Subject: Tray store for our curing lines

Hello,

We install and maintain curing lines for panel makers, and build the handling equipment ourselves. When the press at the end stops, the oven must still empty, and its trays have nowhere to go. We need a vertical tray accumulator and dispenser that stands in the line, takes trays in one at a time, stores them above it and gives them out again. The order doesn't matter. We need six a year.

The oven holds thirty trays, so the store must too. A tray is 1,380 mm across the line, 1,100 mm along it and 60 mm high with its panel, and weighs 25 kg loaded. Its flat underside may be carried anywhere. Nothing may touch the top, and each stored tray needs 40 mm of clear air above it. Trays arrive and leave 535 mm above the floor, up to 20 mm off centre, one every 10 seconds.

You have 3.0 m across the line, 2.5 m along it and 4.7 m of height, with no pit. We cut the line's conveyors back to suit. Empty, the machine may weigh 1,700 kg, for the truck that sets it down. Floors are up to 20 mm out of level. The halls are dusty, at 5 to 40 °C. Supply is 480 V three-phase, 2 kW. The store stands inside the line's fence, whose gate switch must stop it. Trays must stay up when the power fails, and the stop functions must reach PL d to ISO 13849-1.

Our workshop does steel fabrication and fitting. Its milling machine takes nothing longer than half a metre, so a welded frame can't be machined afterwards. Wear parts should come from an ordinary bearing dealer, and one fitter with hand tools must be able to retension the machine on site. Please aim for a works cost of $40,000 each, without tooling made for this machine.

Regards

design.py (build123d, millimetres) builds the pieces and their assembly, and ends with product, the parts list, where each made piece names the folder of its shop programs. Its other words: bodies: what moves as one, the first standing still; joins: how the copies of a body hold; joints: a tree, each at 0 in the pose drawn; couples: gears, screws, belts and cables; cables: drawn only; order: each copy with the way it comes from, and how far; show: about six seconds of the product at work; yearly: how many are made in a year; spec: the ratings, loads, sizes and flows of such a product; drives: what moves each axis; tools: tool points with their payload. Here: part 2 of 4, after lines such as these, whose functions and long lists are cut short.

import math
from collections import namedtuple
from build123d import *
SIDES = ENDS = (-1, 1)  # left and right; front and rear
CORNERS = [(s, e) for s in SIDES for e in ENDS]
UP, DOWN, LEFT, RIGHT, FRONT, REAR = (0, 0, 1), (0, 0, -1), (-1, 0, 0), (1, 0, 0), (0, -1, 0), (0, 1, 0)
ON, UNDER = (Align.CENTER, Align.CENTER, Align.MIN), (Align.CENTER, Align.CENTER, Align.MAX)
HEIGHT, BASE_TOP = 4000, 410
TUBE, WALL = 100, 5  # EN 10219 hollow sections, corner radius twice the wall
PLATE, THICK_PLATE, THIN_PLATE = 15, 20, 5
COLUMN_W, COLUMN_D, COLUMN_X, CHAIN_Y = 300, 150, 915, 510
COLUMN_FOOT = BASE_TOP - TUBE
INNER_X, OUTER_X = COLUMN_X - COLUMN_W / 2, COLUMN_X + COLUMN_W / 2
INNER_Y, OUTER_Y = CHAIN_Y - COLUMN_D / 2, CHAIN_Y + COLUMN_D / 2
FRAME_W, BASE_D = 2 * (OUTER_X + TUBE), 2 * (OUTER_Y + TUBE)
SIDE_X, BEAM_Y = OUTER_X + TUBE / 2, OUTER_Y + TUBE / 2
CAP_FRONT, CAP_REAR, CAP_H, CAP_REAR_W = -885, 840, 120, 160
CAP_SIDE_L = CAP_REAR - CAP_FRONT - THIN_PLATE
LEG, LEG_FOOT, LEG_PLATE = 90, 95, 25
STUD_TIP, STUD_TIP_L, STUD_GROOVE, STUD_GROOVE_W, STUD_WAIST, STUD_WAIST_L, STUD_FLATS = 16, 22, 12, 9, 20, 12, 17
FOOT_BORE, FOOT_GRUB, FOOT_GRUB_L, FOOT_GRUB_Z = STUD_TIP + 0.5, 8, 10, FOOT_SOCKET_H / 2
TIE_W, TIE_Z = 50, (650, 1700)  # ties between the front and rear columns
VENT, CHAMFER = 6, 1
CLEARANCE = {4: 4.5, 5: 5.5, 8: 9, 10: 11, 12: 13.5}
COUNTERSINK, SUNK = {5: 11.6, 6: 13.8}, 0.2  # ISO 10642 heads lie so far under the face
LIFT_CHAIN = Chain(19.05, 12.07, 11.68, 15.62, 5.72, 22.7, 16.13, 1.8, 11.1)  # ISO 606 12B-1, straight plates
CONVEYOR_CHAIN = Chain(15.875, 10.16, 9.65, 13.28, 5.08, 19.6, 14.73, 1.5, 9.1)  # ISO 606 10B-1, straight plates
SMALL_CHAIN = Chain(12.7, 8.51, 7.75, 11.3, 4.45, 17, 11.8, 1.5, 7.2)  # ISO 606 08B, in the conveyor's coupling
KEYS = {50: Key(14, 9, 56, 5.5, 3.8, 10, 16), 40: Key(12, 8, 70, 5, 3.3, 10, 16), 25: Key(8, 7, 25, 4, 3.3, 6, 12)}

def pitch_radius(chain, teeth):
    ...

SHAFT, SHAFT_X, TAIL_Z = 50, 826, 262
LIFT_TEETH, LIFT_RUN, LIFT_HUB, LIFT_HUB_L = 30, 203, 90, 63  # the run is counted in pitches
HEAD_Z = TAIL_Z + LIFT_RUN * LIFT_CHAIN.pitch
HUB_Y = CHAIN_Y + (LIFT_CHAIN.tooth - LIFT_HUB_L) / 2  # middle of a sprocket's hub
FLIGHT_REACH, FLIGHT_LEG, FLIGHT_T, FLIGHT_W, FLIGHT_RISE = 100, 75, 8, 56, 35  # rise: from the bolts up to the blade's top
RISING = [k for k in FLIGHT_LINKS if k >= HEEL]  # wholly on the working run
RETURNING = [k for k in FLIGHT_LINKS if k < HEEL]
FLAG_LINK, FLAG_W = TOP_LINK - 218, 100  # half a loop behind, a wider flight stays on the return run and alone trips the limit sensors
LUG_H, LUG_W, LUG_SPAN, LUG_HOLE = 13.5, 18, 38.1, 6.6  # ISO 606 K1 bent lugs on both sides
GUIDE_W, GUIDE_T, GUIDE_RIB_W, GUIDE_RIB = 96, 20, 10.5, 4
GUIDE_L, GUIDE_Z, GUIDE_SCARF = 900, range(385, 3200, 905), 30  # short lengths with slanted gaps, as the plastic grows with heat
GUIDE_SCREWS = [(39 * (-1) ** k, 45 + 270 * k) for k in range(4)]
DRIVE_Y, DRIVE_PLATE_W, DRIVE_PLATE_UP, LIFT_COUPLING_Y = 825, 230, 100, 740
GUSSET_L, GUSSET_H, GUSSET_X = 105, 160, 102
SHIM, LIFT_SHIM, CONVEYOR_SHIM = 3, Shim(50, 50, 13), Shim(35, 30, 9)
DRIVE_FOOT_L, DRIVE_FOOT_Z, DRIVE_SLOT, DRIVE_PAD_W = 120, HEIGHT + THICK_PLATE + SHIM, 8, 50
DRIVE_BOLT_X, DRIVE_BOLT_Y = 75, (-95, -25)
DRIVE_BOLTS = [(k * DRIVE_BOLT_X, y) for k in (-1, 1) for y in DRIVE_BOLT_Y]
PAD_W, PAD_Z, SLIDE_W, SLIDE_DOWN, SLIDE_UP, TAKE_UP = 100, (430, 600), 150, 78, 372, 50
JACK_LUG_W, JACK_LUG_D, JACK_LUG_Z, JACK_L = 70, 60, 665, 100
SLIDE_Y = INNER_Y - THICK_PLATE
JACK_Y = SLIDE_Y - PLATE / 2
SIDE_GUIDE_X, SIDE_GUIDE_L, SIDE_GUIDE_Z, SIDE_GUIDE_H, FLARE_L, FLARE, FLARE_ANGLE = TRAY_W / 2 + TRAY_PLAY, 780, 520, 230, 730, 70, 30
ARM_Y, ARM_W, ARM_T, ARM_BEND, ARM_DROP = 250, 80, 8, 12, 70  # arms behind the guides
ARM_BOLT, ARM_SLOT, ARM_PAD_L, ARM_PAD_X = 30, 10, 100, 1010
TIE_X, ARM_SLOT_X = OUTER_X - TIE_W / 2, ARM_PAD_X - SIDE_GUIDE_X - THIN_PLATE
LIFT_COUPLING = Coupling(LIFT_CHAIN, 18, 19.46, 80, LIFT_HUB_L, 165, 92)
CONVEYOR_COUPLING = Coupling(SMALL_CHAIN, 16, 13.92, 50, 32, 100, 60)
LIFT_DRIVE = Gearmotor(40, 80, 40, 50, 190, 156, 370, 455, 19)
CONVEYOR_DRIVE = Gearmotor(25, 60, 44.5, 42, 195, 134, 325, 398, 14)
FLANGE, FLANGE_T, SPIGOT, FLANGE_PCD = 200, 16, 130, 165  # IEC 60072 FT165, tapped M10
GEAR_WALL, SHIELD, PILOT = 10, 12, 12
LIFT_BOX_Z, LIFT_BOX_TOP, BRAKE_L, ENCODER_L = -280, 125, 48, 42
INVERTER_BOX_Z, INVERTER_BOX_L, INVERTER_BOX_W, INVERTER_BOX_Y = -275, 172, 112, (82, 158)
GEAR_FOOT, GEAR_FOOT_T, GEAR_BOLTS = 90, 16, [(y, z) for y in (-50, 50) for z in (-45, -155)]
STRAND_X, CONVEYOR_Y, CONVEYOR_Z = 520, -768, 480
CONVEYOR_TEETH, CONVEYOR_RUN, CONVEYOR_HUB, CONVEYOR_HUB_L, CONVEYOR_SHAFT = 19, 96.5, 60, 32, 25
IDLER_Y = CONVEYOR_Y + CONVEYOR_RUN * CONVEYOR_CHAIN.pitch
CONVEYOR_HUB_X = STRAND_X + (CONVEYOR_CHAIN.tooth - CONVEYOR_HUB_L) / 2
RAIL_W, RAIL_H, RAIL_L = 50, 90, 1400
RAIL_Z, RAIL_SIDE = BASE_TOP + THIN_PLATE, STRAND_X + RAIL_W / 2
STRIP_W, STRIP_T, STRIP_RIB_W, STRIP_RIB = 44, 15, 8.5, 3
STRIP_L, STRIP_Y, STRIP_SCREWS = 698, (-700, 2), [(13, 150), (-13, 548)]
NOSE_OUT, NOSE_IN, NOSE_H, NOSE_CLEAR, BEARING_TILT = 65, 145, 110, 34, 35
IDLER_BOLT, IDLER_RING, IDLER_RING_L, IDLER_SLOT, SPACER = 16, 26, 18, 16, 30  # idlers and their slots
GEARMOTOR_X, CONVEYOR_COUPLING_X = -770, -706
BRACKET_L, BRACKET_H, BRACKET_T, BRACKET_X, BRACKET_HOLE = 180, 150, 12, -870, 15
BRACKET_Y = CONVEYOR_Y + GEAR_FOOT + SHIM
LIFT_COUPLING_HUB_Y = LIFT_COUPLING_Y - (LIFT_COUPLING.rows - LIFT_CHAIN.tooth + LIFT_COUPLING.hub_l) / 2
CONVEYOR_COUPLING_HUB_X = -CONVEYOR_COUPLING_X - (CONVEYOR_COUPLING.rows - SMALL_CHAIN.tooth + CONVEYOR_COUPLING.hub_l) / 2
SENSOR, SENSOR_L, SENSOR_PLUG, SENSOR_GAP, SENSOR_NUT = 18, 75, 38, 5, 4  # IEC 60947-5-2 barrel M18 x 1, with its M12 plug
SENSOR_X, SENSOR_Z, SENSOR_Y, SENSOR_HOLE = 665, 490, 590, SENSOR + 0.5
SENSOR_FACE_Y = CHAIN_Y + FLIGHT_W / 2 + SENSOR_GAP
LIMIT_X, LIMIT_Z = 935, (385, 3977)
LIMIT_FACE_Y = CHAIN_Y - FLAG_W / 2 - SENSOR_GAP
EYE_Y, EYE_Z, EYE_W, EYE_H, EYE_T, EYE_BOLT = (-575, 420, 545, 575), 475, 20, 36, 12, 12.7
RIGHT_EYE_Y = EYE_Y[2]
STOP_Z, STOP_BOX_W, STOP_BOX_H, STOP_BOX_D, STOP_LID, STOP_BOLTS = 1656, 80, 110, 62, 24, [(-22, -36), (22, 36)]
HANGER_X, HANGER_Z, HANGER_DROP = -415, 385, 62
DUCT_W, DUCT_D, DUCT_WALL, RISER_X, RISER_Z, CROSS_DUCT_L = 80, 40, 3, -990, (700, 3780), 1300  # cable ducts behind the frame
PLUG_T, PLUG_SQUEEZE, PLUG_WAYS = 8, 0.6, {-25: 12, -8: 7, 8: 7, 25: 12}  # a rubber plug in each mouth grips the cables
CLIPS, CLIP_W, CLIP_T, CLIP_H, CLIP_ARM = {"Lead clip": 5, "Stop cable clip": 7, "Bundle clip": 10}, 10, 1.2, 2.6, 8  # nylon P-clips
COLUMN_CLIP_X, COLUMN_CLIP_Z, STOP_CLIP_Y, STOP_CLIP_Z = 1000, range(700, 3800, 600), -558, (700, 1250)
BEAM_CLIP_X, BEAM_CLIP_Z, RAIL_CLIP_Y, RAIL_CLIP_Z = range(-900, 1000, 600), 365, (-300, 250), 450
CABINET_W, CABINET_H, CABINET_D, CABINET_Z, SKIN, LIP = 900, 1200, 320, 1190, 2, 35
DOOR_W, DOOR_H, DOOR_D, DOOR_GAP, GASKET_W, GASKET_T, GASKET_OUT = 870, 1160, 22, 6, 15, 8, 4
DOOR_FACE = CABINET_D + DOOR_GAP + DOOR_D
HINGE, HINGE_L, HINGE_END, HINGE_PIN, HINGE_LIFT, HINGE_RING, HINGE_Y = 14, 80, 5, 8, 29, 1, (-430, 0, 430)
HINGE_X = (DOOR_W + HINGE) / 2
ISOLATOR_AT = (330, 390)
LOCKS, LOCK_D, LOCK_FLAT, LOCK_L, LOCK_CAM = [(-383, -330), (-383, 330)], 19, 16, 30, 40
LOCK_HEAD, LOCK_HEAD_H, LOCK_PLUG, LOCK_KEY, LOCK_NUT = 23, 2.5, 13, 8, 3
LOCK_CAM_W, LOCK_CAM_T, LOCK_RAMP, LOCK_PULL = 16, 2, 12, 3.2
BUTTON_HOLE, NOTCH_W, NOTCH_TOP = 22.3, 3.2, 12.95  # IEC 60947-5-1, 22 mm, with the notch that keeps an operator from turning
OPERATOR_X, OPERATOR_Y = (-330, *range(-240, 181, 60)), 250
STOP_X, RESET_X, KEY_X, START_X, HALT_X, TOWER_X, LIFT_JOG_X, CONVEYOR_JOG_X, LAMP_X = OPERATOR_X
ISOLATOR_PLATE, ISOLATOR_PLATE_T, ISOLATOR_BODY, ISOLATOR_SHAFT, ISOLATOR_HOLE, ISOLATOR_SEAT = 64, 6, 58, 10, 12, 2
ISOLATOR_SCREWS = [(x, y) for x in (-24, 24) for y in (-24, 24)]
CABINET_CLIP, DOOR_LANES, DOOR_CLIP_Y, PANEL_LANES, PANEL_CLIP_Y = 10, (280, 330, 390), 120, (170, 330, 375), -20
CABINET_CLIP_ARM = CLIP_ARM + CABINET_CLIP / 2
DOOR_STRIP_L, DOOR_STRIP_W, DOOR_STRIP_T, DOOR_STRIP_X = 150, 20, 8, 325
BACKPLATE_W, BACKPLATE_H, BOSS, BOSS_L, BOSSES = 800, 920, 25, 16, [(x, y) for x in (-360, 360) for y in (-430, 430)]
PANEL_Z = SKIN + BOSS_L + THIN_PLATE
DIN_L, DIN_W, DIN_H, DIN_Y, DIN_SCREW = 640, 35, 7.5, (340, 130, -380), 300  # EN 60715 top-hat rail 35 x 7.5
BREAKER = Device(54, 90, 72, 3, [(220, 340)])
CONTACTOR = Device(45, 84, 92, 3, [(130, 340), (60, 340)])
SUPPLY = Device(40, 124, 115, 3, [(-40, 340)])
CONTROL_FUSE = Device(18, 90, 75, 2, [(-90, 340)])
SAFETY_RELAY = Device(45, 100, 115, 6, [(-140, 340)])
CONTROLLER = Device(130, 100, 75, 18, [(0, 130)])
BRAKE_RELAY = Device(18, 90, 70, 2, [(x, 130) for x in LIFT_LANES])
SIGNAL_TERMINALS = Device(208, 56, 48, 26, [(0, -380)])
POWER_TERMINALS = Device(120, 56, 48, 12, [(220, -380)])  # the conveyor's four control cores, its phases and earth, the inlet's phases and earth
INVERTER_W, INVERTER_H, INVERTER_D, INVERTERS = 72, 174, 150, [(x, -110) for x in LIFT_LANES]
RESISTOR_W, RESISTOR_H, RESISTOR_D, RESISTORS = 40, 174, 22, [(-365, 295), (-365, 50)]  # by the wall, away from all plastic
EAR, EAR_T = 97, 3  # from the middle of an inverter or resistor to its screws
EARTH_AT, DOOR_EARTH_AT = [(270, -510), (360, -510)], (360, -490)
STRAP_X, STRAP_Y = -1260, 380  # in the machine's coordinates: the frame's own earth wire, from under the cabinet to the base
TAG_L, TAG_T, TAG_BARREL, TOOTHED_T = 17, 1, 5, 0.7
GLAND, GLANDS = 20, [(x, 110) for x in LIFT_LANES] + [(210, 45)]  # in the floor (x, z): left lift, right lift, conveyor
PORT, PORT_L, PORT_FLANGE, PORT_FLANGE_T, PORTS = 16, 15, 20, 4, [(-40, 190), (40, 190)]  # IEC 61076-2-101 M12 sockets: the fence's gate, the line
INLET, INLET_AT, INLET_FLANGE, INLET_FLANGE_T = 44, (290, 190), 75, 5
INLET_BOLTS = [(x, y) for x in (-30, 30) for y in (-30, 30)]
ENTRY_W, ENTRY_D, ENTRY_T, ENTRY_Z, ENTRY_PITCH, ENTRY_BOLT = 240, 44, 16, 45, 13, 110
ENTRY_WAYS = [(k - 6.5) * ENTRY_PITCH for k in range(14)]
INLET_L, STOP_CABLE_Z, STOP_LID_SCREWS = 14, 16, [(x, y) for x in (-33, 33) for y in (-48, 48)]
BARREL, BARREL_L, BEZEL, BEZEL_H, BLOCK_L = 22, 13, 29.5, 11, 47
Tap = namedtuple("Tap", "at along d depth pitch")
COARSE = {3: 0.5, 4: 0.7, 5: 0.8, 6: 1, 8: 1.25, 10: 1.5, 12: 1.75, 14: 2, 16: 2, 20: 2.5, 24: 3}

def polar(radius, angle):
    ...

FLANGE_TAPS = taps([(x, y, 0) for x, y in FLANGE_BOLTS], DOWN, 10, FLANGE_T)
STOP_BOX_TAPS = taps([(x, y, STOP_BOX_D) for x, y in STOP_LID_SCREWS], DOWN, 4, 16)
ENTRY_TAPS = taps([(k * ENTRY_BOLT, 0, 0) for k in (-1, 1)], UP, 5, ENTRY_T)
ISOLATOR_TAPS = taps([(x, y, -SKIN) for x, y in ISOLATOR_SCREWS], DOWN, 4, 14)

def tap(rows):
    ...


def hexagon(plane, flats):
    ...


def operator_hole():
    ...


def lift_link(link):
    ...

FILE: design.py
def make_coupling_chain(coupling):
    """The duplex chain that ties the two hubs' teeth together."""
    chain, r = coupling.chain, pitch_radius(coupling.chain, coupling.teeth)
    with BuildPart() as ring:
        with BuildSketch():
            Circle(r + chain.height / 2)
            Circle(r - chain.height / 2, mode=Mode.SUBTRACT)
        extrude(amount=(coupling.rows - chain.inner) / 2, both=True)
        with PolarLocations(r, coupling.teeth):
            Cylinder(chain.roller / 2, coupling.rows + chain.inner)
    return ring.part


def make_coupling_cover(coupling):
    """One of the two like halves, which close on the hubs and hold the grease."""
    r, half, hub, wall = coupling.cover / 2, coupling.cover_w / 2, coupling.hub / 2, 4
    with BuildPart() as cover:
        with BuildSketch(Plane.XZ) as section:
            with Locations((hub, 0)):
                Rectangle(r - hub, 2 * half, align=(Align.MIN, Align.CENTER))
            fillet(section.vertices().group_by(Axis.X)[-1], 0.12 * coupling.cover_w)
            with Locations((hub, 0)):
                Rectangle(r - hub - wall - 2, 2 * (half - wall), align=(Align.MIN, Align.CENTER), mode=Mode.SUBTRACT)
        revolve(axis=Axis.Z, revolution_arc=180)
    return cover.part


def make_bearing_housing(unit):
    lobe = (unit.length - (unit.bolts[-1][0] - unit.bolts[0][0])) / 2
    with BuildPart() as housing:
        with BuildSketch():
            if len(unit.bolts) == 4:
                RectangleRounded(unit.length, unit.length, lobe)
            else:
                lean = math.degrees(math.acos((unit.width / 2 - lobe) / unit.bolts[-1][0]))
                (x0, y0), (x1, y1) = polar(unit.width / 2, lean), polar(lobe, lean)
                x1 += unit.bolts[-1][0]
                Polygon((x1, -y1), (x1, y1), (x0, y0), (-x0, y0), (-x1, y1), (-x1, -y1), (-x0, -y0), (x0, -y0), align=None)
                Circle(unit.width / 2)
                with Locations(*unit.bolts):
                    Circle(lobe)
        extrude(amount=unit.flange)
        with Locations((0, 0, unit.flange)):
            Cone(unit.width / 2 - 1, 0.46 * unit.width, unit.height - unit.flange, align=ON)
        with Locations(Plane((0, 0, (unit.flange + unit.height) / 2 + 1), z_dir=FRONT)):  # grease nipple
            Cylinder(3.5, unit.width / 2 + 4, align=ON)
            Cylinder(2.2, unit.width / 2 + 8, align=ON)
        with Locations((0, 0, unit.middle)):
            Sphere(unit.seat / 2 + 0.05, mode=Mode.SUBTRACT)  # the insert swivels in this seat
        Cylinder(0.45 * unit.seat, 2 * unit.height, mode=Mode.SUBTRACT)
        with Locations(*unit.bolts):
            Hole(unit.hole / 2)
    return housing.part


def make_bearing_outer_ring(unit):
    with BuildPart() as ring:
        with Locations((0, 0, unit.middle)):
            Sphere(unit.seat / 2)
            Cylinder(unit.seat, unit.outer, mode=Mode.INTERSECT)
            Cylinder(unit.ring / 2 + 0.05, unit.outer, mode=Mode.SUBTRACT)
    return ring.part


def grub_taps(unit):
    z = unit.middle - unit.short + unit.ring_l - unit.grub_end
    return [Tap((*polar(unit.ring / 2, a), z), (*polar(-1, a), 0), unit.grub, (unit.ring - unit.bore) / 2, COARSE[unit.grub]) for a in unit.grub_angles]


def make_bearing_inner_ring(unit):
    with BuildPart() as ring:
        with Locations((0, 0, unit.middle - unit.short)):
            Cylinder(unit.ring / 2, unit.ring_l, align=ON)
        Hole(unit.bore / 2)
        tap([t._replace(depth=unit.ring / 2) for t in grub_taps(unit)])
    return ring.part


# ================================================================ bought: gearmotors, along z with the output toward +z and the terminal box toward +y
def gear_room(drive, width, height):
    with BuildPart() as room:
        with BuildSketch(Plane.XY.offset(-drive.gears - GEAR_WALL)):
            RectangleRounded(width, height, 0.3 * height)
        extrude(amount=drive.gears + 5 * GEAR_WALL - drive.gears_end)
        Cylinder(drive.shaft / 2 + 0.05, 2 * (drive.gears + GEAR_WALL))
        Cylinder(drive.rotor / 2 + 0.05, drive.gears_end, align=UNDER)
    return room.part


def make_lift_gearbox():
    drive = LIFT_DRIVE
    with BuildPart() as box:
        Cylinder(FLANGE / 2, FLANGE_T, align=UNDER)
        Cylinder(SPIGOT / 2, 3.5, align=ON)
        Cone(75, 62, drive.gears, align=UNDER)
        with BuildSketch(Plane.XY.offset(-drive.gears)):
            RectangleRounded(170, 180, 50)
        extrude(amount=drive.gears + 25 - drive.gears_end)
        Cylinder(62, drive.gears_end, align=UNDER)
        with Locations((0, 0, -drive.gears_end)):
            Cylinder(80, SHIELD, align=ON)
        with Locations(*[(x, 0, -108) for x in (-28, 0, 28)]):
            Box(6, 190, 95)  # ribs
        add(gear_room(drive, 146, 156), mode=Mode.SUBTRACT)
        tap(FLANGE_TAPS)
    return box.part


def make_conveyor_gearbox():
    """Its foot is toward +x."""
    drive = CONVEYOR_DRIVE
    with BuildPart() as box:
        Cylinder(43, drive.gears, align=UNDER)
        chamfer(box.edges().group_by(Axis.Z)[-1], 8)
        with BuildSketch(Plane.XY.offset(-drive.gears)):
            RectangleRounded(136, 126, 42)
        extrude(amount=drive.gears + 30 - drive.gears_end)
        with Locations((0, 0, -drive.gears_end)):
            Cylinder(50, 30, align=ON)
            Cylinder(60, 8, align=ON)
        with Locations((0, 0, -160)):
            Cylinder(68, 14)  # gear cover's flange
        with Locations((GEAR_FOOT - GEAR_FOOT_T / 2, 0, -100)):
            Box(GEAR_FOOT_T, 128, 140)
        with Locations((GEAR_FOOT - 30, 0, -100)):
            Box(50, 76, 116)
        with Locations(*[(-64, y, -98) for y in (-30, -10, 10, 30)]):
            Box(20, 6, 70)  # ribs
        add(gear_room(drive, 112, 84), mode=Mode.SUBTRACT)
        with Locations(*[Plane((GEAR_FOOT - GEAR_FOOT_T, y, z), z_dir=LEFT) for y, z in GEAR_BOLTS]):
            Cylinder(8, 200, align=ON, mode=Mode.SUBTRACT)  # way for the foot's screws
            Cylinder(4.5, GEAR_FOOT_T, align=UNDER, mode=Mode.SUBTRACT)
    return box.part


def pinion_z(drive):
    return -(drive.gears + drive.gears_end) / 2


def make_gearbox_output(drive, wheel):
    key = KEYS[drive.shaft]
    with BuildPart() as shaft:
        with Locations((0, 0, drive.shaft_l)):
            Cylinder(drive.shaft / 2, drive.shaft_l - pinion_z(drive) + PILOT, align=UNDER)
        chamfer(shaft.edges().group_by(Axis.Z)[-1], CHAMFER)
        with Locations((0, 0, pinion_z(drive) + 0.1)):
            Cylinder(drive.rotor / 2 + 0.05, 2 * PILOT, align=UNDER, mode=Mode.SUBTRACT)  # the motor's pinion shaft is piloted here
        with Locations((0, 0, -drive.gears - 2 * GEAR_WALL)):
            Cylinder(wheel / 2, 26, align=UNDER)  # output wheel
        with BuildSketch(Plane.YZ.offset(drive.shaft / 2 - key.sunk)):
            with Locations((0, drive.key_at)):
                SlotOverall(key.length, key.width, rotation=90)
        extrude(amount=key.height)
    return shaft.part


def motor_frame(drive):
    """Finned frame with its two end shields."""
    r, length = drive.frame / 2, drive.frame_end - drive.gears_end
    with BuildPart() as frame:
        with BuildSketch(Plane.XY.offset(-drive.frame_end)):
            Circle(0.86 * r)
            with PolarLocations(0.9 * r, 24):
                Rectangle(0.2 * r, 3)
        extrude(amount=length)
        with Locations((0, 0, -drive.gears_end - SHIELD / 2), (0, 0, SHIELD / 2 - drive.frame_end)):
            Cylinder(r + 0.5, SHIELD)
        with Locations((0, 0, -drive.gears_end - length / 2)):
            Cylinder(0.78 * r, length - 2 * SHIELD, mode=Mode.SUBTRACT)
            Cylinder(drive.rotor / 2 + 0.05, length, mode=Mode.SUBTRACT)
    return frame.part


def make_lift_motor():
    with BuildPart() as motor:
        add(motor_frame(LIFT_DRIVE))
        with BuildSketch(Plane.XZ.offset(-LIFT_BOX_TOP)):
            with Locations((0, LIFT_BOX_Z)):
                RectangleRounded(98, 110, 8)
        extrude(amount=LIFT_BOX_TOP - 0.41 * LIFT_DRIVE.frame)  # terminal box
        with Locations(Plane((0, 100, LIFT_BOX_Z - 55), z_dir=DOWN)):
            Cylinder(12, 22, align=ON)  # gland
    return motor.part


def make_conveyor_motor():
    """The large box on top holds its own inverter."""
    low, top = INVERTER_BOX_Y
    with BuildPart() as motor:
        with BuildSketch(Plane.XZ.offset(-top)):
            with Locations((0, INVERTER_BOX_Z)):
                RectangleRounded(INVERTER_BOX_W, INVERTER_BOX_L, 12)
        extrude(amount=top - low)
        fillet(motor.edges().group_by(Axis.Y)[-1], 6)
        with BuildSketch(Plane.XZ.offset(30 - top)):
            with Locations((0, INVERTER_BOX_Z)):
                RectangleRounded(INVERTER_BOX_W + 6, INVERTER_BOX_L + 6, 15)
        extrude(amount=6)  # rim of the lid
        with Locations((0, low - 14, -255)):
            Box(92, 28, 96)
        with Locations(Plane((INVERTER_BOX_W / 2, 104, -330), z_dir=RIGHT)):
            Cylinder(12, 20, align=ON)  # gland
        add(motor_frame(CONVEYOR_DRIVE))
    return motor.part


def make_motor_stator(drive):
    r, length = drive.frame / 2, drive.frame_end - drive.gears_end
    with BuildPart() as stator:
        with Locations((0, 0, -drive.gears_end - length / 2)):
            Cylinder(0.78 * r, length / 2)
            Cylinder(0.7 * r, length - 3 * SHIELD)  # end windings
            Cylinder(0.47 * r + 0.3, length, mode=Mode.SUBTRACT)
    return stator.part


def make_motor_rotor(drive, braked):
    r, length = drive.frame / 2, drive.frame_end - drive.gears_end
    end = drive.cowl_end + 25 if braked else drive.cowl_end - 12
    with BuildPart() as rotor:
        with Locations((0, 0, pinion_z(drive))):
            Cylinder(drive.rotor / 2, end + pinion_z(drive), align=UNDER)
        with Locations((0, 0, -drive.gears_end - length / 2)):
            Cylinder(0.47 * r, length / 2)
        if braked:
            with Locations((0, 0, -drive.frame_end - 0.2)):
                Cylinder(48, 9, align=UNDER)  # brake disc
        with Locations((0, 0, 22 - drive.cowl_end)):  # fan
            Cylinder(0.25 * r, 20)
            with PolarLocations(0.5 * r, 7):
                Box(0.6 * r, 3, 20)
    return rotor.part


def make_motor_cowl(drive):
    r, length = drive.frame / 2 + 2.5, drive.cowl_end - drive.frame_end + SHIELD
    with BuildPart() as cowl:
        with Locations((0, 0, -drive.cowl_end)):
            Cylinder(r, length, align=ON)
        fillet(cowl.edges().group_by(Axis.Z)[0], 0.25 * r)
        offset(amount=-2, openings=cowl.faces().sort_by(Axis.Z)[-1])
        with BuildSketch(Plane.XY.offset(-drive.cowl_end)):  # air grille
            for k in (0.7, 0.58, 0.46):
                Circle(k * r)
                Circle((k - 0.07) * r, mode=Mode.SUBTRACT)
            with PolarLocations(0, 3):
                Rectangle(2 * r, 6, mode=Mode.SUBTRACT)
            Circle(drive.rotor / 2 + 1)
        extrude(amount=2, mode=Mode.SUBTRACT)
    return cowl.part


def make_lift_brake():
    with BuildPart() as brake:
        with Locations((0, 0, -LIFT_DRIVE.frame_end)):
            Cylinder(64, BRAKE_L, align=UNDER)
            Cylinder(50, 9.4, align=UNDER, mode=Mode.SUBTRACT)
        Hole(LIFT_DRIVE.rotor / 2 + 1, 2 * LIFT_DRIVE.cowl_end)
    return brake.part


def make_lift_encoder():
    with BuildPart() as encoder:
        with Locations((0, 0, -LIFT_DRIVE.cowl_end)):
            Cylinder(29, ENCODER_L, align=UNDER)
            Cylinder(LIFT_DRIVE.rotor / 2 + 0.05, 27, align=UNDER, mode=Mode.SUBTRACT)
        with Locations(Plane((0, -25, 10 - LIFT_DRIVE.cowl_end - ENCODER_L), z_dir=FRONT)):
            Cylinder(7, 22, align=ON)  # M12 plug
    return encoder.part


# ================================================================ bought: electrical parts; on a panel, its face is z = 0
def make_sensor():
    """It looks toward -z from z = 0."""
    with BuildPart() as sensor:
        Cylinder(SENSOR / 2, SENSOR_L, align=ON)
    return sensor.part


def make_sensor_plug():
    with BuildPart() as plug:
        with Locations((0, 0, SENSOR_L)):
            Cylinder(7.5, 14, align=ON)
            Cone(7, 4, SENSOR_PLUG, align=ON)
    return plug.part


def make_photo_eye():
    with BuildPart() as eye:
        with BuildSketch():
            RectangleRounded(EYE_W, EYE_H, 2)
            with GridLocations(0, 2 * EYE_BOLT, 1, 2):
                Circle(1.7, mode=Mode.SUBTRACT)
        extrude(amount=EYE_T)
        with Locations(Plane((0, EYE_H / 2, EYE_T / 2), z_dir=REAR)):
            Cylinder(4, 1, align=ON)  # lens
    return eye.part


def make_stop_box():
    with BuildPart() as box:
        with BuildSketch():
            RectangleRounded(STOP_BOX_W, STOP_BOX_H, 6)
        extrude(amount=STOP_BOX_D)
        offset(amount=-3, openings=box.faces().sort_by(Axis.Z)[-1])
        with Locations(*STOP_BOLTS):
            Hole(CLEARANCE[5] / 2)
        with Locations(*STOP_LID_SCREWS):
            Cylinder(5, STOP_BOX_D, align=ON)
        tap(STOP_BOX_TAPS)
        with Locations(Plane((0, 3 - STOP_BOX_H / 2, STOP_CABLE_Z), z_dir=FRONT)):  # gland
            Cylinder(9, 21, align=ON)
            Cylinder(3.6, 21, align=ON, mode=Mode.SUBTRACT)
    return box.part


def make_stop_box_lid():
    with BuildPart() as lid:
        with BuildSketch():
            RectangleRounded(STOP_BOX_W, STOP_BOX_H, 6)
        extrude(amount=-STOP_LID)
        with BuildSketch(Plane.XY.offset(-SKIN)):
            RectangleRounded(STOP_BOX_W - 6, STOP_BOX_H - 6, 3)
            with Locations(*STOP_LID_SCREWS):
                Circle(5, mode=Mode.SUBTRACT)
        extrude(amount=-STOP_LID, mode=Mode.SUBTRACT)
        extrude(operator_hole(), amount=-SKIN, mode=Mode.SUBTRACT)
        with Locations(*STOP_LID_SCREWS):
            CounterBoreHole(2.25, 3.8, STOP_LID - 6)
    return lid.part


def operator():
    with BuildPart() as head:
        Cylinder(BEZEL / 2, BEZEL_H, align=ON)
        chamfer(head.edges().group_by(Axis.Z)[-1], 1.5)
        Cylinder(BARREL / 2, BARREL_L, align=UNDER)
        Box(NOTCH_W - 0.2, NOTCH_TOP - 0.2, SKIN - 0.2, align=(Align.CENTER, Align.MIN, Align.MAX))  # lug for the panel's notch
    return head.part


def make_stop_button():
    with BuildPart() as button:
        Cylinder(20, 16, align=ON)
        fillet(button.edges().group_by(Axis.Z)[-1], 8)
    with BuildPart() as head:
        add(operator())
        Cylinder(9, BEZEL_H + 5, align=ON)
        with Locations((0, 0, BEZEL_H + 5)):
            add(button.part)
    return head.part


def make_push_button():
    with BuildPart() as head:
        add(operator())
        Cylinder(11, BEZEL_H + 2, align=ON)
    return head.part


def make_key_switch():
    with BuildPart() as head:
        add(operator())
        with BuildSketch(Plane.YZ):
            with Locations((0, BEZEL_H + 10)):
                Ellipse(11, 13)
        extrude(amount=1, both=True)  # key
    return head.part


def make_selector():
    with BuildPart() as head:
        add(operator())
        Cylinder(11, BEZEL_H + 3, align=ON)
        with BuildSketch():
            SlotOverall(24, 7, rotation=90)
        extrude(amount=25)  # grip
    return head.part


def make_lamp():
    with BuildPart() as head:
        add(operator())
        Cylinder(12, BEZEL_H + 6, align=ON)
        fillet(head.edges().group_by(Axis.Z)[-1], 4)  # lens
    return head.part


def make_isolator_handle():
    """Four screws clamp its plate, the door and the switch together, and take the switching torque."""
    with BuildPart() as handle:
        with BuildSketch():
            RectangleRounded(ISOLATOR_PLATE, ISOLATOR_PLATE, 6)
        extrude(amount=ISOLATOR_PLATE_T)
        with Locations(*[(x, y, ISOLATOR_PLATE_T) for x, y in ISOLATOR_SCREWS]):
            CounterBoreHole(CLEARANCE[4] / 2, 3.8, ISOLATOR_PLATE_T - ISOLATOR_SEAT)
        Cylinder(26, 14, align=ON)
        with BuildSketch():
            SlotOverall(60, 14, rotation=90)
        extrude(amount=36)
        Cylinder(ISOLATOR_SHAFT / 2, BARREL_L, align=UNDER)
    return handle.part


def make_isolator():
    with BuildPart() as switch:
        with BuildSketch(Plane.XY.offset(-BLOCK_L)):
            RectangleRounded(ISOLATOR_BODY, ISOLATOR_BODY, 3)
        extrude(amount=BLOCK_L - SKIN)
        Cylinder(ISOLATOR_SHAFT / 2 + 0.1, BARREL_L + 1, align=UNDER, mode=Mode.SUBTRACT)
        tap(ISOLATOR_TAPS)
    return switch.part


def make_contact_block():
    """It screws onto the operator's barrel from behind the panel."""
    with BuildPart() as block:
        with Locations((0, 0, -SKIN)):
            Cylinder(14.5, BARREL_L, align=UNDER)
        with Locations((0, 0, -BLOCK_L)):
            Box(30, 40, BLOCK_L - BARREL_L - SKIN, align=ON)
        Cylinder(BARREL / 2, BARREL_L + 1, align=UNDER, mode=Mode.SUBTRACT)
    return block.part


def make_din_rail():
    t, web = 1, 13.5
    half = [(web, 0), (web, DIN_H - t), (DIN_W / 2, DIN_H - t), (DIN_W / 2, DIN_H), (web - t, DIN_H), (web - t, t)]
    with BuildPart() as rail:
        with BuildSketch(Plane.YZ):
            Polygon(*half, *[(-y, z) for y, z in reversed(half)], align=None)
        extrude(amount=DIN_L / 2, both=True)
        with GridLocations(2 * DIN_SCREW, 0, 2, 1):
            Hole(CLEARANCE[5] / 2)
    return rail.part


def make_device(device):
    """A unit that clips on the top-hat rail, with a row of screw terminals at top and bottom."""
    w, h, depth = device[:3]
    step = 0.75 * depth
    half = [(14, 2), (h / 2, 2), (h / 2, step), (h / 2 - 16, step), (h / 2 - 16, depth)]
    with BuildPart() as unit:
        with BuildSketch(Plane.YZ):
            Polygon(*half, *[(-y, z) for y, z in reversed(half)], align=None)
            with Locations((0, DIN_H)):
                Rectangle(DIN_W, 1, align=(Align.CENTER, Align.MAX), mode=Mode.SUBTRACT)
                Rectangle(28, DIN_H, align=(Align.CENTER, Align.MAX), mode=Mode.SUBTRACT)
        extrude(amount=w / 2, both=True)
        with Locations((0, 0, step)):
            with GridLocations(w / device.poles, h - 16, device.poles, 2):
                Hole(2.5, 6)
    return unit.part


def eared_plate(width):
    with BuildPart() as plate:
        with BuildSketch():
            RectangleRounded(width, 2 * EAR + 18, 4)
            with GridLocations(0, 2 * EAR, 1, 2):
                Circle(CLEARANCE[5] / 2, mode=Mode.SUBTRACT)
        extrude(amount=EAR_T)
    return plate.part


def make_inverter():
    with BuildPart() as inverter:
        Box(INVERTER_W, INVERTER_H, INVERTER_D, align=ON)
        chamfer(inverter.edges().group_by(Axis.Z)[-1], 4)
        with Locations((0, 0, 22)):
            with GridLocations(9, 0, 7, 1):
                Box(5, INVERTER_H, 30, mode=Mode.SUBTRACT)  # air ways of the heat sink
        with Locations((0, 45, INVERTER_D)):
            Box(50, 50, 4, mode=Mode.SUBTRACT)  # display and keys
        add(eared_plate(INVERTER_W))
    return inverter.part


def make_braking_resistor():
    with BuildPart() as resistor:
        Box(RESISTOR_W, RESISTOR_H, RESISTOR_D, align=ON)
        with Locations((0, 0, RESISTOR_D)):
            with GridLocations(8, 0, 4, 1):
                Box(3, RESISTOR_H, 6, mode=Mode.SUBTRACT)
        add(eared_plate(RESISTOR_W))
    return resistor.part


def make_gland():
    with BuildPart() as gland:
        with Locations((0, 0, 6)):
            Cylinder(11.5, 21, align=ON)
        fillet(gland.edges().group_by(Axis.Z)[-1], 4)
        extrude(hexagon(Plane.XY, 25), amount=6.5)
        Cylinder(GLAND / 2, 9, align=UNDER)
        Hole(6.1)
    return gland.part


def make_signal_socket():
    with BuildPart() as socket:
        Cylinder(PORT_FLANGE / 2, PORT_FLANGE_T, align=ON)
        Cylinder(PORT / 2, PORT_L, align=UNDER)
        with BuildSketch(Plane.XY.offset(PORT_FLANGE_T)):  # room for an M12 plug round the insert
            Circle(6)
            Circle(4.2, mode=Mode.SUBTRACT)
        extrude(amount=-9, mode=Mode.SUBTRACT)
    return socket.part


def make_supply_inlet():
    """IEC 60309 inlet, three poles and earth."""
    with BuildPart() as inlet:
        Cylinder(28, 60, align=ON)
        with BuildSketch():
            RectangleRounded(INLET_FLANGE, INLET_FLANGE, 6)
            with Locations(*INLET_BOLTS):
                Circle(CLEARANCE[5] / 2, mode=Mode.SUBTRACT)
        extrude(amount=INLET_FLANGE_T)
        Cylinder(INLET / 2, INLET_L, align=UNDER)
        with Locations((0, 0, 22)):
            Cylinder(25, 40, align=ON, mode=Mode.SUBTRACT)
            with PolarLocations(13, 4):
                Cylinder(2.5, 32, align=ON)
    return inlet.part


def make_entry_plate():
    """A rubber insert in each of its holes seals and grips a signal lead."""
    with BuildPart() as plate:
        with BuildSketch():
            RectangleRounded(ENTRY_W, ENTRY_D, 6)
            with Locations(*[(x, 0) for x in ENTRY_WAYS]):
                Circle(3.6, mode=Mode.SUBTRACT)
        extrude(amount=ENTRY_T)
        tap(ENTRY_TAPS)
    return plate.part


def make_door_gasket():
    """Stuck on the cabinet's lips; the edges of the door's flanges sink a quarter of its thickness into it."""
    width, height = DOOR_W + 2 * GASKET_OUT, DOOR_H + 2 * GASKET_OUT
    with BuildPart() as gasket:
        with BuildSketch():
            Rectangle(width, height)
            Rectangle(width - 2 * GASKET_W, height - 2 * GASKET_W, mode=Mode.SUBTRACT)
            with Locations(*[(HINGE_X, y + HINGE_LIFT / 2) for y in HINGE_Y]):
                Rectangle(HINGE, HINGE_L + HINGE_LIFT + 6, mode=Mode.SUBTRACT)  # trimmed round the hinges
        extrude(amount=GASKET_T)
    return gasket.part


def hinge_half(side):
    """Half a barrel along y with its rounded end, lying on z = 0; side -1 is the lower half. Its drop-shaped section lies flat on the lip or the door's flange."""
    long = (HINGE_L - HINGE_RING) / 2
    with BuildPart() as half:
        with Locations(Location((0, side * (HINGE_L - long) / 2, HINGE / 2), (90, 0, 0))):
            Cylinder(HINGE / 2, long)
        fillet(half.edges().filter_by(GeomType.CIRCLE).sort_by(lambda e: side * e.center().Y)[-1], HINGE_END)
        with Locations((0, side * (HINGE_RING + long - HINGE_END) / 2, (2 + side) * HINGE / 4)):
            Box(HINGE / 2, long - HINGE_END, HINGE / 2, align=(Align.MAX, Align.CENTER, Align.CENTER))
    return half.part


def make_hinge_pin():
    with BuildPart() as half:
        add(hinge_half(-1))
        with Locations(Location((0, (HINGE_LIFT - HINGE_RING) / 2, HINGE / 2), (90, 0, 0))):
            Cylinder(HINGE_PIN / 2, HINGE_LIFT + HINGE_RING)
        chamfer(half.edges().filter_by(GeomType.CIRCLE).sort_by(Axis.Y)[-1], HINGE_PIN * 0.15)
    return half.part


def make_hinge_socket():
    with BuildPart() as half:
        add(hinge_half(1))
        with Locations(Location((0, HINGE_LIFT / 2, HINGE / 2), (90, 0, 0))):
            Cylinder(HINGE_PIN / 2 + 0.1, HINGE_LIFT + 2, mode=Mode.SUBTRACT)
    return half.part


def make_hinge_ring():
    with BuildPart() as ring:
        with Locations(Location((0, 0, HINGE / 2), (90, 0, 0))):
            Cylinder(HINGE / 2, HINGE_RING - 0.04)
            Cylinder(HINGE_PIN / 2 + 0.1, HINGE_RING, mode=Mode.SUBTRACT)
    return ring.part


def make_weld_stud(size):
    pitch = COARSE[size.d]
    with BuildPart() as stud:
        Cylinder(size.flange / 2, size.flange_h, align=ON)
        chamfer(stud.edges().group_by(Axis.Z)[-1], 0.25)
        Cylinder(size.d / 2 - 0.33 * pitch, size.neck, align=ON)  # plain neck, where the rolled thread runs out
        with Locations((0, 0, size.neck)):
            Cylinder(size.d / 2, size.length - size.neck, align=ON)
        chamfer(stud.edges().group_by(Axis.Z)[-1], 0.6 * pitch)
    return stud.part


def make_earth_tag():
    """Crimped ring terminal; the wire leaves along +x."""
    with BuildPart() as tag:
        with BuildSketch():
            Circle(6)
            Rectangle(TAG_L - 5, 3.4, align=(Align.MIN, Align.CENTER))
            Circle(3.2, mode=Mode.SUBTRACT)
        extrude(amount=TAG_T)
        with BuildSketch(Plane.YZ.offset(TAG_L)):
            with Locations((0, TAG_BARREL / 2)):
                Circle(TAG_BARREL / 2)
                Circle(TAG_BARREL / 2 - TAG_T, mode=Mode.SUBTRACT)
        extrude(amount=-6)
    return tag.part


def make_lock_barrel():
    with BuildPart() as barrel:
        Cylinder(LOCK_D / 2, LOCK_L, align=UNDER)
        Box(LOCK_D, LOCK_FLAT, 2 * LOCK_L, mode=Mode.INTERSECT)
        Cylinder(LOCK_HEAD / 2, LOCK_HEAD_H, align=ON)
        chamfer(barrel.edges().group_by(Axis.Z)[-1], 1)
        Hole(LOCK_PLUG / 2 + 0.05)
    return barrel.part


def make_lock_plug():
    """Its cam points to +x; the ramp on its leading edge finds the cabinet's lip and draws the door onto the gasket."""
    root, edge = -LOCK_L - 0.2, -LOCK_CAM_W / 2
    with BuildPart() as plug:
        with Locations((0, 0, LOCK_HEAD_H)):
            Cylinder(LOCK_PLUG / 2, LOCK_HEAD_H - root, align=UNDER)
            Box(LOCK_KEY, LOCK_KEY, 12, align=UNDER, mode=Mode.SUBTRACT)  # socket for the square key
        with BuildSketch(Plane.XY.offset(root)):
            Circle(LOCK_CAM_W / 2)
            Rectangle(LOCK_CAM, LOCK_CAM_W, align=(Align.MIN, Align.CENTER))
        extrude(amount=-LOCK_CAM_T)
        with BuildSketch(Plane.YZ.offset(LOCK_CAM)):
            tip = (edge - LOCK_RAMP, root - LOCK_PULL)
            Polygon((edge, root), tip, (tip[0], tip[1] - LOCK_CAM_T), (edge, root - LOCK_CAM_T), align=None)
        extrude(amount=-LOCK_CAM / 2)
        extrude(hexagon(Plane.XY.offset(root - LOCK_CAM_T), 8), amount=-3.5)  # the cam's screw
    return plug.part


def make_lock_nut():
    with BuildPart() as nut:
        extrude(hexagon(Plane.XY.offset(-SKIN - LOCK_NUT), 22), amount=LOCK_NUT)
        Hole(LOCK_D / 2 + 0.05)
    return nut.part


def make_cable_hanger():
    """A screw-mount cable tie that carries the leads along the front beam."""
    with BuildPart() as tie:
        with BuildSketch():
            Circle(7)
            Rectangle(8, HANGER_DROP - 12, align=(Align.CENTER, Align.MAX))
            Circle(CLEARANCE[4] / 2, mode=Mode.SUBTRACT)
        extrude(amount=2)
        with BuildSketch(Plane.YZ):
            with Locations((-HANGER_DROP + 1, 13)):
                Circle(13)
                Circle(11.5, mode=Mode.SUBTRACT)
            with Locations((-HANGER_DROP + 1, 0)):
                Rectangle(14, 2, align=Align.MIN)
        extrude(amount=4, both=True)
    return tie.part


def make_cable_clip(d):
    """The cable runs along y above the origin; the screw is toward +x."""
    r, bend, screw = (d + CLIP_T) / 2, 1 + CLIP_T / 2, CLIP_ARM + d / 2
    eye, upper, end = r + CLIP_T / 2, CLIP_H - CLIP_T / 2, screw + CLIP_W / 2
    fall = math.degrees(math.asin((eye - upper - bend) / (r + bend)))
    knee = polar(r + bend, fall)[0]
    with BuildPart() as clip:
        with BuildLine(Plane.XZ) as path:
            Line((end, CLIP_T / 2), (0, CLIP_T / 2))
            CenterArc((0, eye), r, -90, -270 - fall)
            CenterArc((knee, upper + bend), bend, 180 - fall, 90 + fall)
            Line((knee, upper), (end, upper))
        with BuildSketch(Plane((end, 0, CLIP_T / 2), x_dir=REAR, z_dir=LEFT)):
            Rectangle(CLIP_W, CLIP_T)
        sweep(path=path.line)
        with Locations((screw, 0)):
            Cylinder(2.2, 10, mode=Mode.SUBTRACT)
        fillet(clip.edges().filter_by(Axis.Z).group_by(Axis.X)[-1], 0.4 * CLIP_W)
    return clip.part


# ================================================================ bought: fasteners
HEXAGON = {8: (13, 5.3), 10: (16, 6.4), 12: (18, 7.5), 14: (21, 8.8), 16: (24, 10), 20: (30, 12.5)}  # ISO 4017: flats, height
SOCKET = {3: (5.5, 2.5), 4: (7, 3), 5: (8.5, 4), 6: (10, 5), 8: (13, 6)}  # ISO 4762: head, key


def make_hex_bolt(d, length):
    with BuildPart() as bolt:
        extrude(hexagon(Plane.XY, HEXAGON[d][0]), amount=HEXAGON[d][1])
        Cylinder(d / 2, length, align=UNDER)
    return bolt.part


def make_cap_screw(d, length):
    with BuildPart() as screw:
        Cylinder(SOCKET[d][0] / 2, d, align=ON)
        Cylinder(d / 2, length, align=UNDER)
        extrude(hexagon(Plane.XY.offset(d), SOCKET[d][1]), amount=-0.55 * d, mode=Mode.SUBTRACT)
    return screw.part


def make_countersunk_screw(d, length):
    with BuildPart() as screw:
        Cone(d / 2, 1.12 * d, 0.62 * d, align=UNDER)
        Cylinder(d / 2, length, align=UNDER)
        extrude(hexagon(Plane.XY, d - 2), amount=-0.44 * d, mode=Mode.SUBTRACT)
    return screw.part


def make_set_screw(d, length):
    with BuildPart() as screw:
        Cylinder(d / 2, length, align=UNDER)
        chamfer(screw.edges().group_by(Axis.Z)[0], 0.6)
        extrude(hexagon(Plane.XY, d / 2), amount=-0.39 * length, mode=Mode.SUBTRACT)
    return screw.part


def make_nut(d, flats, height, collar=0):
    with BuildPart() as nut:
        extrude(hexagon(Plane.XY, flats), amount=height)
        if collar:
            Cylinder(0.45 * flats, height + collar, align=ON)
        Hole(d / 2)
    return nut.part


def make_washer(bore, outside, thickness):
    with BuildPart() as washer:
        Cylinder(outside / 2, thickness, align=ON)
        Hole(bore / 2)
    return washer.part


def make_shim(size):
    """A pack of them, drawn as one; its slot opens toward -x, so that it slides in round a slackened bolt."""
    with BuildPart() as shim:
        with BuildSketch():
            RectangleRounded(size.length, size.width, 3)
            with Locations((-size.length / 2, 0)):
                SlotCenterToCenter(size.length, size.slot, mode=Mode.SUBTRACT)
        extrude(amount=SHIM)
    return shim.part


def make_key(shaft):
    key = KEYS[shaft]
    with BuildPart() as bar:
        with BuildSketch():
            SlotOverall(key.length, key.width)
        extrude(amount=key.height)
    return bar.part


# ================================================================ where every copy stands; left before right, front before rear
def place(origin, z=UP, x=RIGHT):
    return Plane(origin, x_dir=x, z_dir=z).location


def upright(origin, normal):
    """On a wall that faces along the normal, with y up."""
    return place(origin, normal, Vector(UP).cross(Vector(normal)))


def facing(origin, normal):
    return Plane(origin, z_dir=normal).location


def fitted(hosts, points, along=UP):
    return [host * facing(point, along) for host in hosts for point in points]

def hub_screws(hubs, chain, bore, length):
    key, z = KEYS[bore], (length - chain.tooth) / 2
    on_key, on_shaft = bore / 2 - key.sunk + key.height + key.screw_l, bore / 2 + key.screw_l
    return [hub * spot for hub in hubs for spot in (facing((on_key, 0, z), RIGHT), facing((0, on_shaft, z), REAR))]


def grub_screws(units, unit):
    spots = [facing(Vector(t.at) + Vector(t.along) * (t.depth - unit.grub), -Vector(t.along)) for t in grub_taps(unit)]
    return [at * spot for at in units for spot in spots]


def shaft_keys(shafts, d, keyways):
    return [shaft * Pos(x, 0, d / 2 - KEYS[d].sunk) for shaft in shafts for x in keyways]


def in_row(*places):
    return [DOOR * Pos(x, OPERATOR_Y) for x in places]


CAP_Z, TIE_TOP, DUCT_Y, CROSS_Y = HEIGHT - CAP_H / 2, TIE_Z[0] + TUBE / 2, OUTER_Y + DUCT_D / 2, CAP_REAR + DUCT_D / 2
FEET = [Pos(s * SIDE_X, e * BEAM_Y, 0) * Rot(0, 0, turn) for (s, e), turn in zip(CORNERS, (180, 90, -90, 0))]
COLUMNS = [Pos(s * COLUMN_X, e * CHAIN_Y, COLUMN_FOOT) * Rot(0, 0, 90 - 90 * s) for s, e in CORNERS]
LOOPS = [place((s * SHAFT_X, e * CHAIN_Y, TAIL_Z), (0, -s, 0), UP) for s, e in CORNERS]
LINKS = [loop * lift_link(k) for links in (RISING, RETURNING) for loop in LOOPS for k in links] + [LOOPS[k] * lift_link(FLAG_LINK) for k in (0, 3)]
HEAD_SHAFTS, TAIL_SHAFTS = ([place((s * SHAFT_X, 0, z), RIGHT, REAR) for s in SIDES] for z in (HEAD_Z, TAIL_Z))
CROSS_SHAFTS = [Pos(0, CONVEYOR_Y, CONVEYOR_Z)]
LIFT_MOTORS = [upright((s * SHAFT_X, DRIVE_Y, HEAD_Z), FRONT) for s in SIDES]
DRIVE_FEET = [Pos(s * SHAFT_X, DRIVE_Y - PLATE, DRIVE_FOOT_Z) for s in SIDES]
LIFT_COUPLINGS = [upright((s * SHAFT_X, LIFT_COUPLING_Y, HEAD_Z), FRONT) for s in SIDES]
LIFT_BEARINGS = [upright((s * SHAFT_X, e * (OUTER_Y + PLATE), HEAD_Z), (0, e, 0)) for s, e in CORNERS]
LIFT_BEARINGS += [upright((s * SHAFT_X, e * (SLIDE_Y - PLATE), TAIL_Z), (0, -e, 0)) for s, e in CORNERS]
CONVEYOR_MOTOR = upright((GEARMOTOR_X, CONVEYOR_Y, CONVEYOR_Z), RIGHT)
CONVEYOR_OUTPUT = CONVEYOR_MOTOR * Rot(0, 0, 90)
CONVEYOR_JOINT = place((CONVEYOR_COUPLING_X, CONVEYOR_Y, CONVEYOR_Z), RIGHT, UP)
CONVEYOR_BEARINGS = [place((s * (RAIL_SIDE + PLATE), CONVEYOR_Y, CONVEYOR_Z), (s, 0, 0), (0, *polar(1, BEARING_TILT))) for s in SIDES]
RAILS = [Pos(s * STRAND_X, 0, RAIL_Z + RAIL_H / 2) for s in SIDES]
IDLERS = [place((s * STRAND_X, IDLER_Y, CONVEYOR_Z), (s, 0, 0), DOWN) for s in SIDES]
TOWERS = [Rot(0, 0, 90 - 90 * s) for s in SIDES]
RAIL_CLIPS = [place((-RAIL_SIDE, y, RAIL_CLIP_Z), LEFT, UP) for y in RAIL_CLIP_Y]
CLIP_SCREWS = {"Lead clip": [at * upright((COLUMN_CLIP_X, INNER_Y, z), FRONT) for at in TOWERS for z in COLUMN_CLIP_Z] + RAIL_CLIPS[:1],
               "Stop cable clip": [upright((OUTER_X, STOP_CLIP_Y, z), RIGHT) for z in STOP_CLIP_Z],
               "Bundle clip": [place((x, BASE_D / 2, BEAM_CLIP_Z), REAR, UP) for x in BEAM_CLIP_X] + RAIL_CLIPS[1:]}
STOP_BOX = upright((OUTER_X, -CHAIN_Y, STOP_Z), RIGHT)
STOP_PANEL = STOP_BOX * Pos(0, 0, STOP_BOX_D + STOP_LID)
CABINET = upright((-OUTER_X, 0, CABINET_Z), LEFT)
DOOR, PANEL = CABINET * Pos(0, 0, DOOR_FACE), CABINET * Pos(0, 0, PANEL_Z)
FLOOR_Y = -CABINET_H / 2
FLIP = Rot(0, 180, 0)
DOOR_STRIP = DOOR * Pos(DOOR_STRIP_X, DOOR_CLIP_Y, -SKIN - DOOR_STRIP_T)
CABINET_CLIPS = [PANEL * Pos(x, PANEL_CLIP_Y) for x in PANEL_LANES] + [DOOR_STRIP * Pos(x - DOOR_STRIP_X, 0) * FLIP for x in DOOR_LANES]

AT = {
    "Front beam": [Pos(0, -BEAM_Y, BASE_TOP - TUBE / 2)],
    "Rear beam": [Pos(0, BEAM_Y, BASE_TOP - TUBE / 2) * Rot(0, 0, 180)],
    "Base side": [Pos(s * SIDE_X, 0, BASE_TOP - TUBE / 2) * Rot(0, 0, 90 * s) for s in SIDES],
    "Leg": [at * Pos(0, 0, LEG_FOOT) for at in FEET],
    "Leg plate": [at * Pos(0, 0, LEG_FOOT - LEG_PLATE) for at in FEET],
    "Foot plate": FEET,
    **dict.fromkeys(("Foot socket", "Foot stud"), [at * Pos(0, 0, PLATE) for at in FEET]),
    "Foot grub": fitted(FEET, [(STUD_GROOVE / 2 + FOOT_GRUB_L, 0, PLATE + FOOT_GRUB_Z)], RIGHT),
    "Foot lock nut": [at * Pos(0, 0, LEG_FOOT - LEG_PLATE) * FLIP for at in FEET],
    "Switch column": [COLUMNS[0], COLUMNS[3]],
    "Column": [COLUMNS[1]],
    "Stop column": [COLUMNS[2]],
    "Tie": [at * Pos(TIE_X, 0, z) for z in TIE_Z for at in TOWERS],
    "Cap front": [Pos(0, CAP_FRONT + TUBE / 2, CAP_Z)],
    "Cap side": [place((s * SIDE_X, CAP_FRONT + CAP_SIDE_L / 2, CAP_Z), (0, 0, s), REAR) for s in SIDES],
    "Cap rear": [Pos(0, CAP_REAR - CAP_REAR_W / 2, CAP_Z)],
    "Tube cap": [upright((s * SIDE_X, CAP_REAR - THIN_PLATE, CAP_Z), REAR) for s in SIDES],
    "Cable riser": [upright((RISER_X, DUCT_Y, sum(RISER_Z) / 2), REAR)],
    "Cross duct": [place((0, CROSS_Y, CAP_Z), REAR, UP)],
    "Duct plug": [Pos(RISER_X, DUCT_Y, z) for z in (RISER_Z[0], RISER_Z[1] - PLUG_T)] + [place((s * CROSS_DUCT_L / 2, CROSS_Y, CAP_Z), (-s, 0, 0), UP) for s in SIDES],
    "Head plate": [at * (Pos(0, 0, -PLATE) if s == e else FLIP) for at, (s, e) in zip(LIFT_BEARINGS, CORNERS)],
    "Drive plate": LIFT_MOTORS,
    "Drive foot": DRIVE_FEET,
    "Gusset": [at * place((k * GUSSET_X + THIN_PLATE / 2, 0, PLATE), LEFT, FRONT) for at in DRIVE_FEET for k in (-1, 1)],
    "Drive pad": [at * Pos(k * DRIVE_BOLT_X, 0, -SHIM - THICK_PLATE) for at in DRIVE_FEET for k in (-1, 1)],
    "Lift shim": [at * place((x, y, -SHIM), UP, (x, 0, 0)) for at in DRIVE_FEET for x, y in DRIVE_BOLTS],
    "Bracket washer": fitted(DRIVE_FEET, [(x, y, PLATE) for x, y in DRIVE_BOLTS]),
    "Take-up pad": [upright((s * SHAFT_X, e * INNER_Y, PAD_Z[0]), (0, -e, 0)) for s, e in CORNERS],
    "Take-up slide": [at * Pos(0, 0, -PLATE) for at in LIFT_BEARINGS[4:]],
    "Jack lug": [place((s * SHAFT_X, e * INNER_Y, JACK_LUG_Z), UP, (-e, 0, 0)) for s, e in CORNERS],
    "Jack screw": [Pos(s * SHAFT_X, e * JACK_Y, TAIL_Z + SLIDE_UP + JACK_L) for s, e in CORNERS],
    "Jack nut": [Pos(s * SHAFT_X, e * JACK_Y, JACK_LUG_Z + THICK_PLATE) for s, e in CORNERS],
    "Chain guide": [at * place((-COLUMN_W / 2, 0, z - COLUMN_FOOT), UP, REAR) for at in COLUMNS for z in GUIDE_Z],
    "Head shaft": HEAD_SHAFTS,
    "Tail shaft": TAIL_SHAFTS,
    "Lift sprocket": [place((s * SHAFT_X, e * CHAIN_Y, z), (0, -e, 0)) for z in (HEAD_Z, TAIL_Z) for s, e in CORNERS],
    "Lift shaft hub": [at * Pos(0, 0, LIFT_COUPLING.rows / 2) for at in LIFT_COUPLINGS],
    "Lift motor hub": [at * Rot(180, 0, 0) * Pos(0, 0, LIFT_COUPLING.rows / 2) for at in LIFT_COUPLINGS],
    "Lift coupling chain": LIFT_COUPLINGS,
    "Lift coupling cover": [at * Rot(0, 0, a) for at in LIFT_COUPLINGS for a in (0, 180)],
    **dict.fromkeys(("Flange bearing", "Flange bearing insert", "Flange bearing ring"), LIFT_BEARINGS),
    **dict.fromkeys(("Lift gearbox", "Lift gearbox output", "Lift motor", "Lift stator", "Lift rotor", "Lift brake", "Lift cowl", "Lift encoder"), LIFT_MOTORS),
    **dict.fromkeys(("Lift chain", "Lift chain run", "Lift chain lugs"), [place((s * SHAFT_X, 0, TAIL_Z), (0, -s, 0), UP) for s in SIDES]),
    "Flight": [at * Pos(FLIGHT_RISE, LUG_H, 0) * FLIP for at in LINKS[:-2]],
    "Limit flag": [at * Pos(FLIGHT_RISE, LUG_H, 0) * FLIP for at in LINKS[-2:]],
    "Flight screw": fitted(LINKS, [(0, LUG_H + FLIGHT_T - SUNK, k * LUG_SPAN / 2) for k in (-1, 1)], REAR),
    "Flight shoe": [at * place((0, LUG_H - LIFT_CHAIN.plate, k * LUG_SPAN / 2), FRONT) for at in LINKS for k in (-1, 1)],
    "Side guide": [at * Pos(SIDE_GUIDE_X, 0, SIDE_GUIDE_Z) for at in TOWERS],
    "Guide arm": [at * Pos(SIDE_GUIDE_X + THIN_PLATE, e * ARM_Y, TIE_TOP + PLATE) for at in TOWERS for e in ENDS],
    "Arm pad": [at * Pos(ARM_PAD_X, e * ARM_Y, TIE_TOP) for at in TOWERS for e in ENDS],
    "Left rail": RAILS[:1],
    "Right rail": RAILS[1:],
    "Rail cleat": [Pos(s * STRAND_X, e * BEAM_Y, BASE_TOP) for s, e in CORNERS],
    "Nose plate": [upright((s * (RAIL_SIDE + PLATE / 2) - PLATE / 2, CONVEYOR_Y, CONVEYOR_Z), RIGHT) for s in SIDES],
    "Tail plate": [upright((s * (RAIL_SIDE + PLATE / 2) + PLATE / 2, IDLER_Y, CONVEYOR_Z), LEFT) for s in SIDES],
    "Wear strip": [at * upright((0, y, RAIL_H / 2), REAR) for at in RAILS for y in STRIP_Y],
    "Conveyor shaft": CROSS_SHAFTS,
    "Conveyor sprocket": [place((s * STRAND_X, CONVEYOR_Y, CONVEYOR_Z), (-s, 0, 0), UP) for s in SIDES],
    "Conveyor hub": [CONVEYOR_JOINT * Rot(a, 0, 0) * Pos(0, 0, CONVEYOR_COUPLING.rows / 2) for a in (0, 180)],
    "Conveyor coupling chain": [CONVEYOR_JOINT],
    "Conveyor coupling cover": [CONVEYOR_JOINT * Rot(0, 0, a) for a in (0, 180)],
    **dict.fromkeys(("Oval bearing", "Oval bearing insert", "Oval bearing ring"), CONVEYOR_BEARINGS),
    **dict.fromkeys(("Conveyor gearbox", "Conveyor motor", "Conveyor stator", "Conveyor rotor", "Conveyor cowl"), [CONVEYOR_MOTOR]),
    "Conveyor gearbox output": [CONVEYOR_OUTPUT],
    "Motor bracket": [place((BRACKET_X, BRACKET_Y, BASE_TOP + BRACKET_H), RIGHT, DOWN)],
    "Conveyor shim": [CONVEYOR_MOTOR * place((GEAR_FOOT, y, z), RIGHT, (0, y, 0)) for y, z in GEAR_BOLTS],
    "Gearbox washer": fitted([CONVEYOR_MOTOR], [(GEAR_FOOT + SHIM + BRACKET_T, y, z) for y, z in GEAR_BOLTS], RIGHT),
    "Conveyor chain": [upright((s * STRAND_X, CONVEYOR_Y, CONVEYOR_Z), RIGHT) for s in SIDES],
    **dict.fromkeys(("Idler sprocket", "Idler ring"), IDLERS),
    "Idler spacer": [at * Pos(0, 0, IDLER_RING_L / 2) for at in IDLERS],
    "Idler bolt": [at * Pos(0, 0, -IDLER_RING_L / 2) * FLIP for at in IDLERS],
    "Idler washer": [at * Pos(0, 0, RAIL_W / 2 + PLATE) for at in IDLERS],
    "Idler nut": [at * Pos(0, 0, RAIL_W / 2 + PLATE + 3) for at in IDLERS],
    "Sensor bracket": [upright((s * SENSOR_X, -SENSOR_Y, BASE_TOP), LEFT) for s in SIDES],
    **dict.fromkeys(("Proximity sensor", "Sensor plug"), [upright((s * SENSOR_X, -SENSOR_FACE_Y, SENSOR_Z), FRONT) for s in SIDES]),
    **dict.fromkeys(("Limit sensor", "Limit sensor plug"), [upright((s * LIMIT_X, s * LIMIT_FACE_Y, z), (0, -s, 0)) for s in SIDES for z in LIMIT_Z]),
    "Sensor nut": [upright((s * SENSOR_X, y, SENSOR_Z), way) for s in SIDES for y, way in ((-SENSOR_Y, REAR), (-SENSOR_Y - FLIGHT_T, FRONT))]
    + [upright((s * LIMIT_X, s * INNER_Y, z), (0, -s, 0)) for s in SIDES for z in LIMIT_Z],
    "Photo-eye": [upright((-RAIL_SIDE, y, EYE_Z), LEFT) for y in EYE_Y] + [upright((RAIL_SIDE, RIGHT_EYE_Y, EYE_Z), RIGHT)],
    "Cable hanger": [upright((HANGER_X, -BASE_D / 2, HANGER_Z), FRONT)],
    **{name: [at * Pos(-CLIP_ARM - d / 2, 0, 0) for at in CLIP_SCREWS[name]] for name, d in CLIPS.items()},
    "Stop box": [STOP_BOX],
    "Stop box lid": [STOP_PANEL],
    **dict.fromkeys(("Stop button", "Stop contacts"), [STOP_PANEL] + in_row(STOP_X)),
    **dict.fromkeys(("Push button", "Push button contacts"), in_row(START_X, RESET_X)),
    **dict.fromkeys(("Halt button", "Halt button contacts"), in_row(HALT_X)),
    **dict.fromkeys(("Key switch", "Key switch contacts"), in_row(KEY_X)),
    **dict.fromkeys(("Tower selector", "Tower selector contacts"), in_row(TOWER_X)),
    **dict.fromkeys(("Jog switch", "Jog switch contacts"), in_row(LIFT_JOG_X, CONVEYOR_JOG_X)),
    **dict.fromkeys(("Fault lamp", "Fault lamp block"), in_row(LAMP_X)),
    **dict.fromkeys(("Isolator handle", "Isolator"), [DOOR * Pos(*ISOLATOR_AT)]),
    **dict.fromkeys(("Lock barrel", "Lock nut"), [DOOR * Pos(*at) for at in LOCKS]),
    "Lock plug": [DOOR * Pos(*at) * Rot(0, 0, -90) for at in LOCKS],  # unlocked, as the door is hung
    "Cabinet shell": [CABINET],
    "Cabinet roof": [CABINET * place((0, -FLOOR_Y, 0), FRONT, RIGHT)],
    "Cabinet floor": [CABINET * place((0, FLOOR_Y, 0), REAR, LEFT)],
    "Door": [DOOR],
    "Door strip": [DOOR_STRIP * Pos(0, 0, DOOR_STRIP_T) * Rot(180, 0, 0)],
    "Cabinet clip": CABINET_CLIPS,
    "Cabinet clip screw": fitted(CABINET_CLIPS, [(CABINET_CLIP_ARM, 0, CLIP_H)]),
    "Door gasket": [CABINET * Pos(0, 0, CABINET_D)],
    **dict.fromkeys(("Hinge pin", "Hinge ring", "Hinge socket"), [CABINET * Pos(HINGE_X, y, CABINET_D) for y in HINGE_Y]),
    "Plate boss": fitted([CABINET], [(x, y, SKIN) for x, y in BOSSES]),
    "Backplate": [PANEL * Pos(0, 0, -THIN_PLATE)],
    "Top-hat rail": [PANEL * Pos(0, y) for y in DIN_Y],
    "Inverter": [PANEL * Pos(*at) for at in INVERTERS],
    "Braking resistor": [PANEL * Pos(*at) for at in RESISTORS],
    "Earth stud": [CABINET * Pos(*at, SKIN) for at in EARTH_AT] + [DOOR * Pos(*DOOR_EARTH_AT, -SKIN) * FLIP]
    + [place((STRAP_X, STRAP_Y, CABINET_Z + FLOOR_Y), DOWN, REAR), upright((-FRAME_W / 2, STRAP_Y, BASE_TOP - TUBE / 2), LEFT)],
    "Gland": fitted([CABINET], [(x, FLOOR_Y, z) for x, z in GLANDS], FRONT),
    "Gland nut": fitted([CABINET], [(x, FLOOR_Y + SKIN, z) for x, z in GLANDS], REAR),
    **{name: fitted([CABINET], [(x, FLOOR_Y, z)], FRONT) for name, (x, z) in zip(("Gate socket", "Line socket"), PORTS)},
    "Socket nut": fitted([CABINET], [(x, FLOOR_Y + SKIN, z) for x, z in PORTS], REAR),
    "Supply inlet": fitted([CABINET], [(INLET_AT[0], FLOOR_Y, INLET_AT[1])], FRONT),
    "Entry plate": [CABINET * place((0, FLOOR_Y, ENTRY_Z), FRONT)],
}
DEVICES = {"Breaker": BREAKER, "Contactor": CONTACTOR, "Power supply": SUPPLY, "Control fuse": CONTROL_FUSE, "Safety relay": SAFETY_RELAY,
           "Controller": CONTROLLER, "Brake relay": BRAKE_RELAY, "Signal terminals": SIGNAL_TERMINALS, "Power terminals": POWER_TERMINALS}
AT.update({name: [PANEL * Pos(*at) for at in device.places] for name, device in DEVICES.items()})
AT.update({
    "Guide screw": fitted(AT["Chain guide"], [(x, GUIDE_T - SUNK, z) for x, z in GUIDE_SCREWS], REAR),
    "Strip screw": fitted(AT["Wear strip"], [(x, STRIP_T - SUNK, z) for x, z in STRIP_SCREWS], REAR),
    "Lift key": shaft_keys(HEAD_SHAFTS, SHAFT, [-HUB_Y, HUB_Y, LIFT_COUPLING_HUB_Y]) + shaft_keys(TAIL_SHAFTS, SHAFT, [-HUB_Y, HUB_Y]),
    "Conveyor key": shaft_keys(CROSS_SHAFTS, CONVEYOR_SHAFT, [-CONVEYOR_HUB_X, CONVEYOR_HUB_X, -CONVEYOR_COUPLING_HUB_X]),
    "Lift set screw": hub_screws(AT["Lift sprocket"] + AT["Lift shaft hub"], LIFT_CHAIN, SHAFT, LIFT_HUB_L)
    + hub_screws(AT["Lift motor hub"], LIFT_CHAIN, LIFT_DRIVE.shaft, LIFT_HUB_L),
    "Conveyor set screw": hub_screws(AT["Conveyor sprocket"], CONVEYOR_CHAIN, CONVEYOR_SHAFT, CONVEYOR_HUB_L)
    + hub_screws(AT["Conveyor hub"], SMALL_CHAIN, CONVEYOR_SHAFT, CONVEYOR_COUPLING.hub_l),
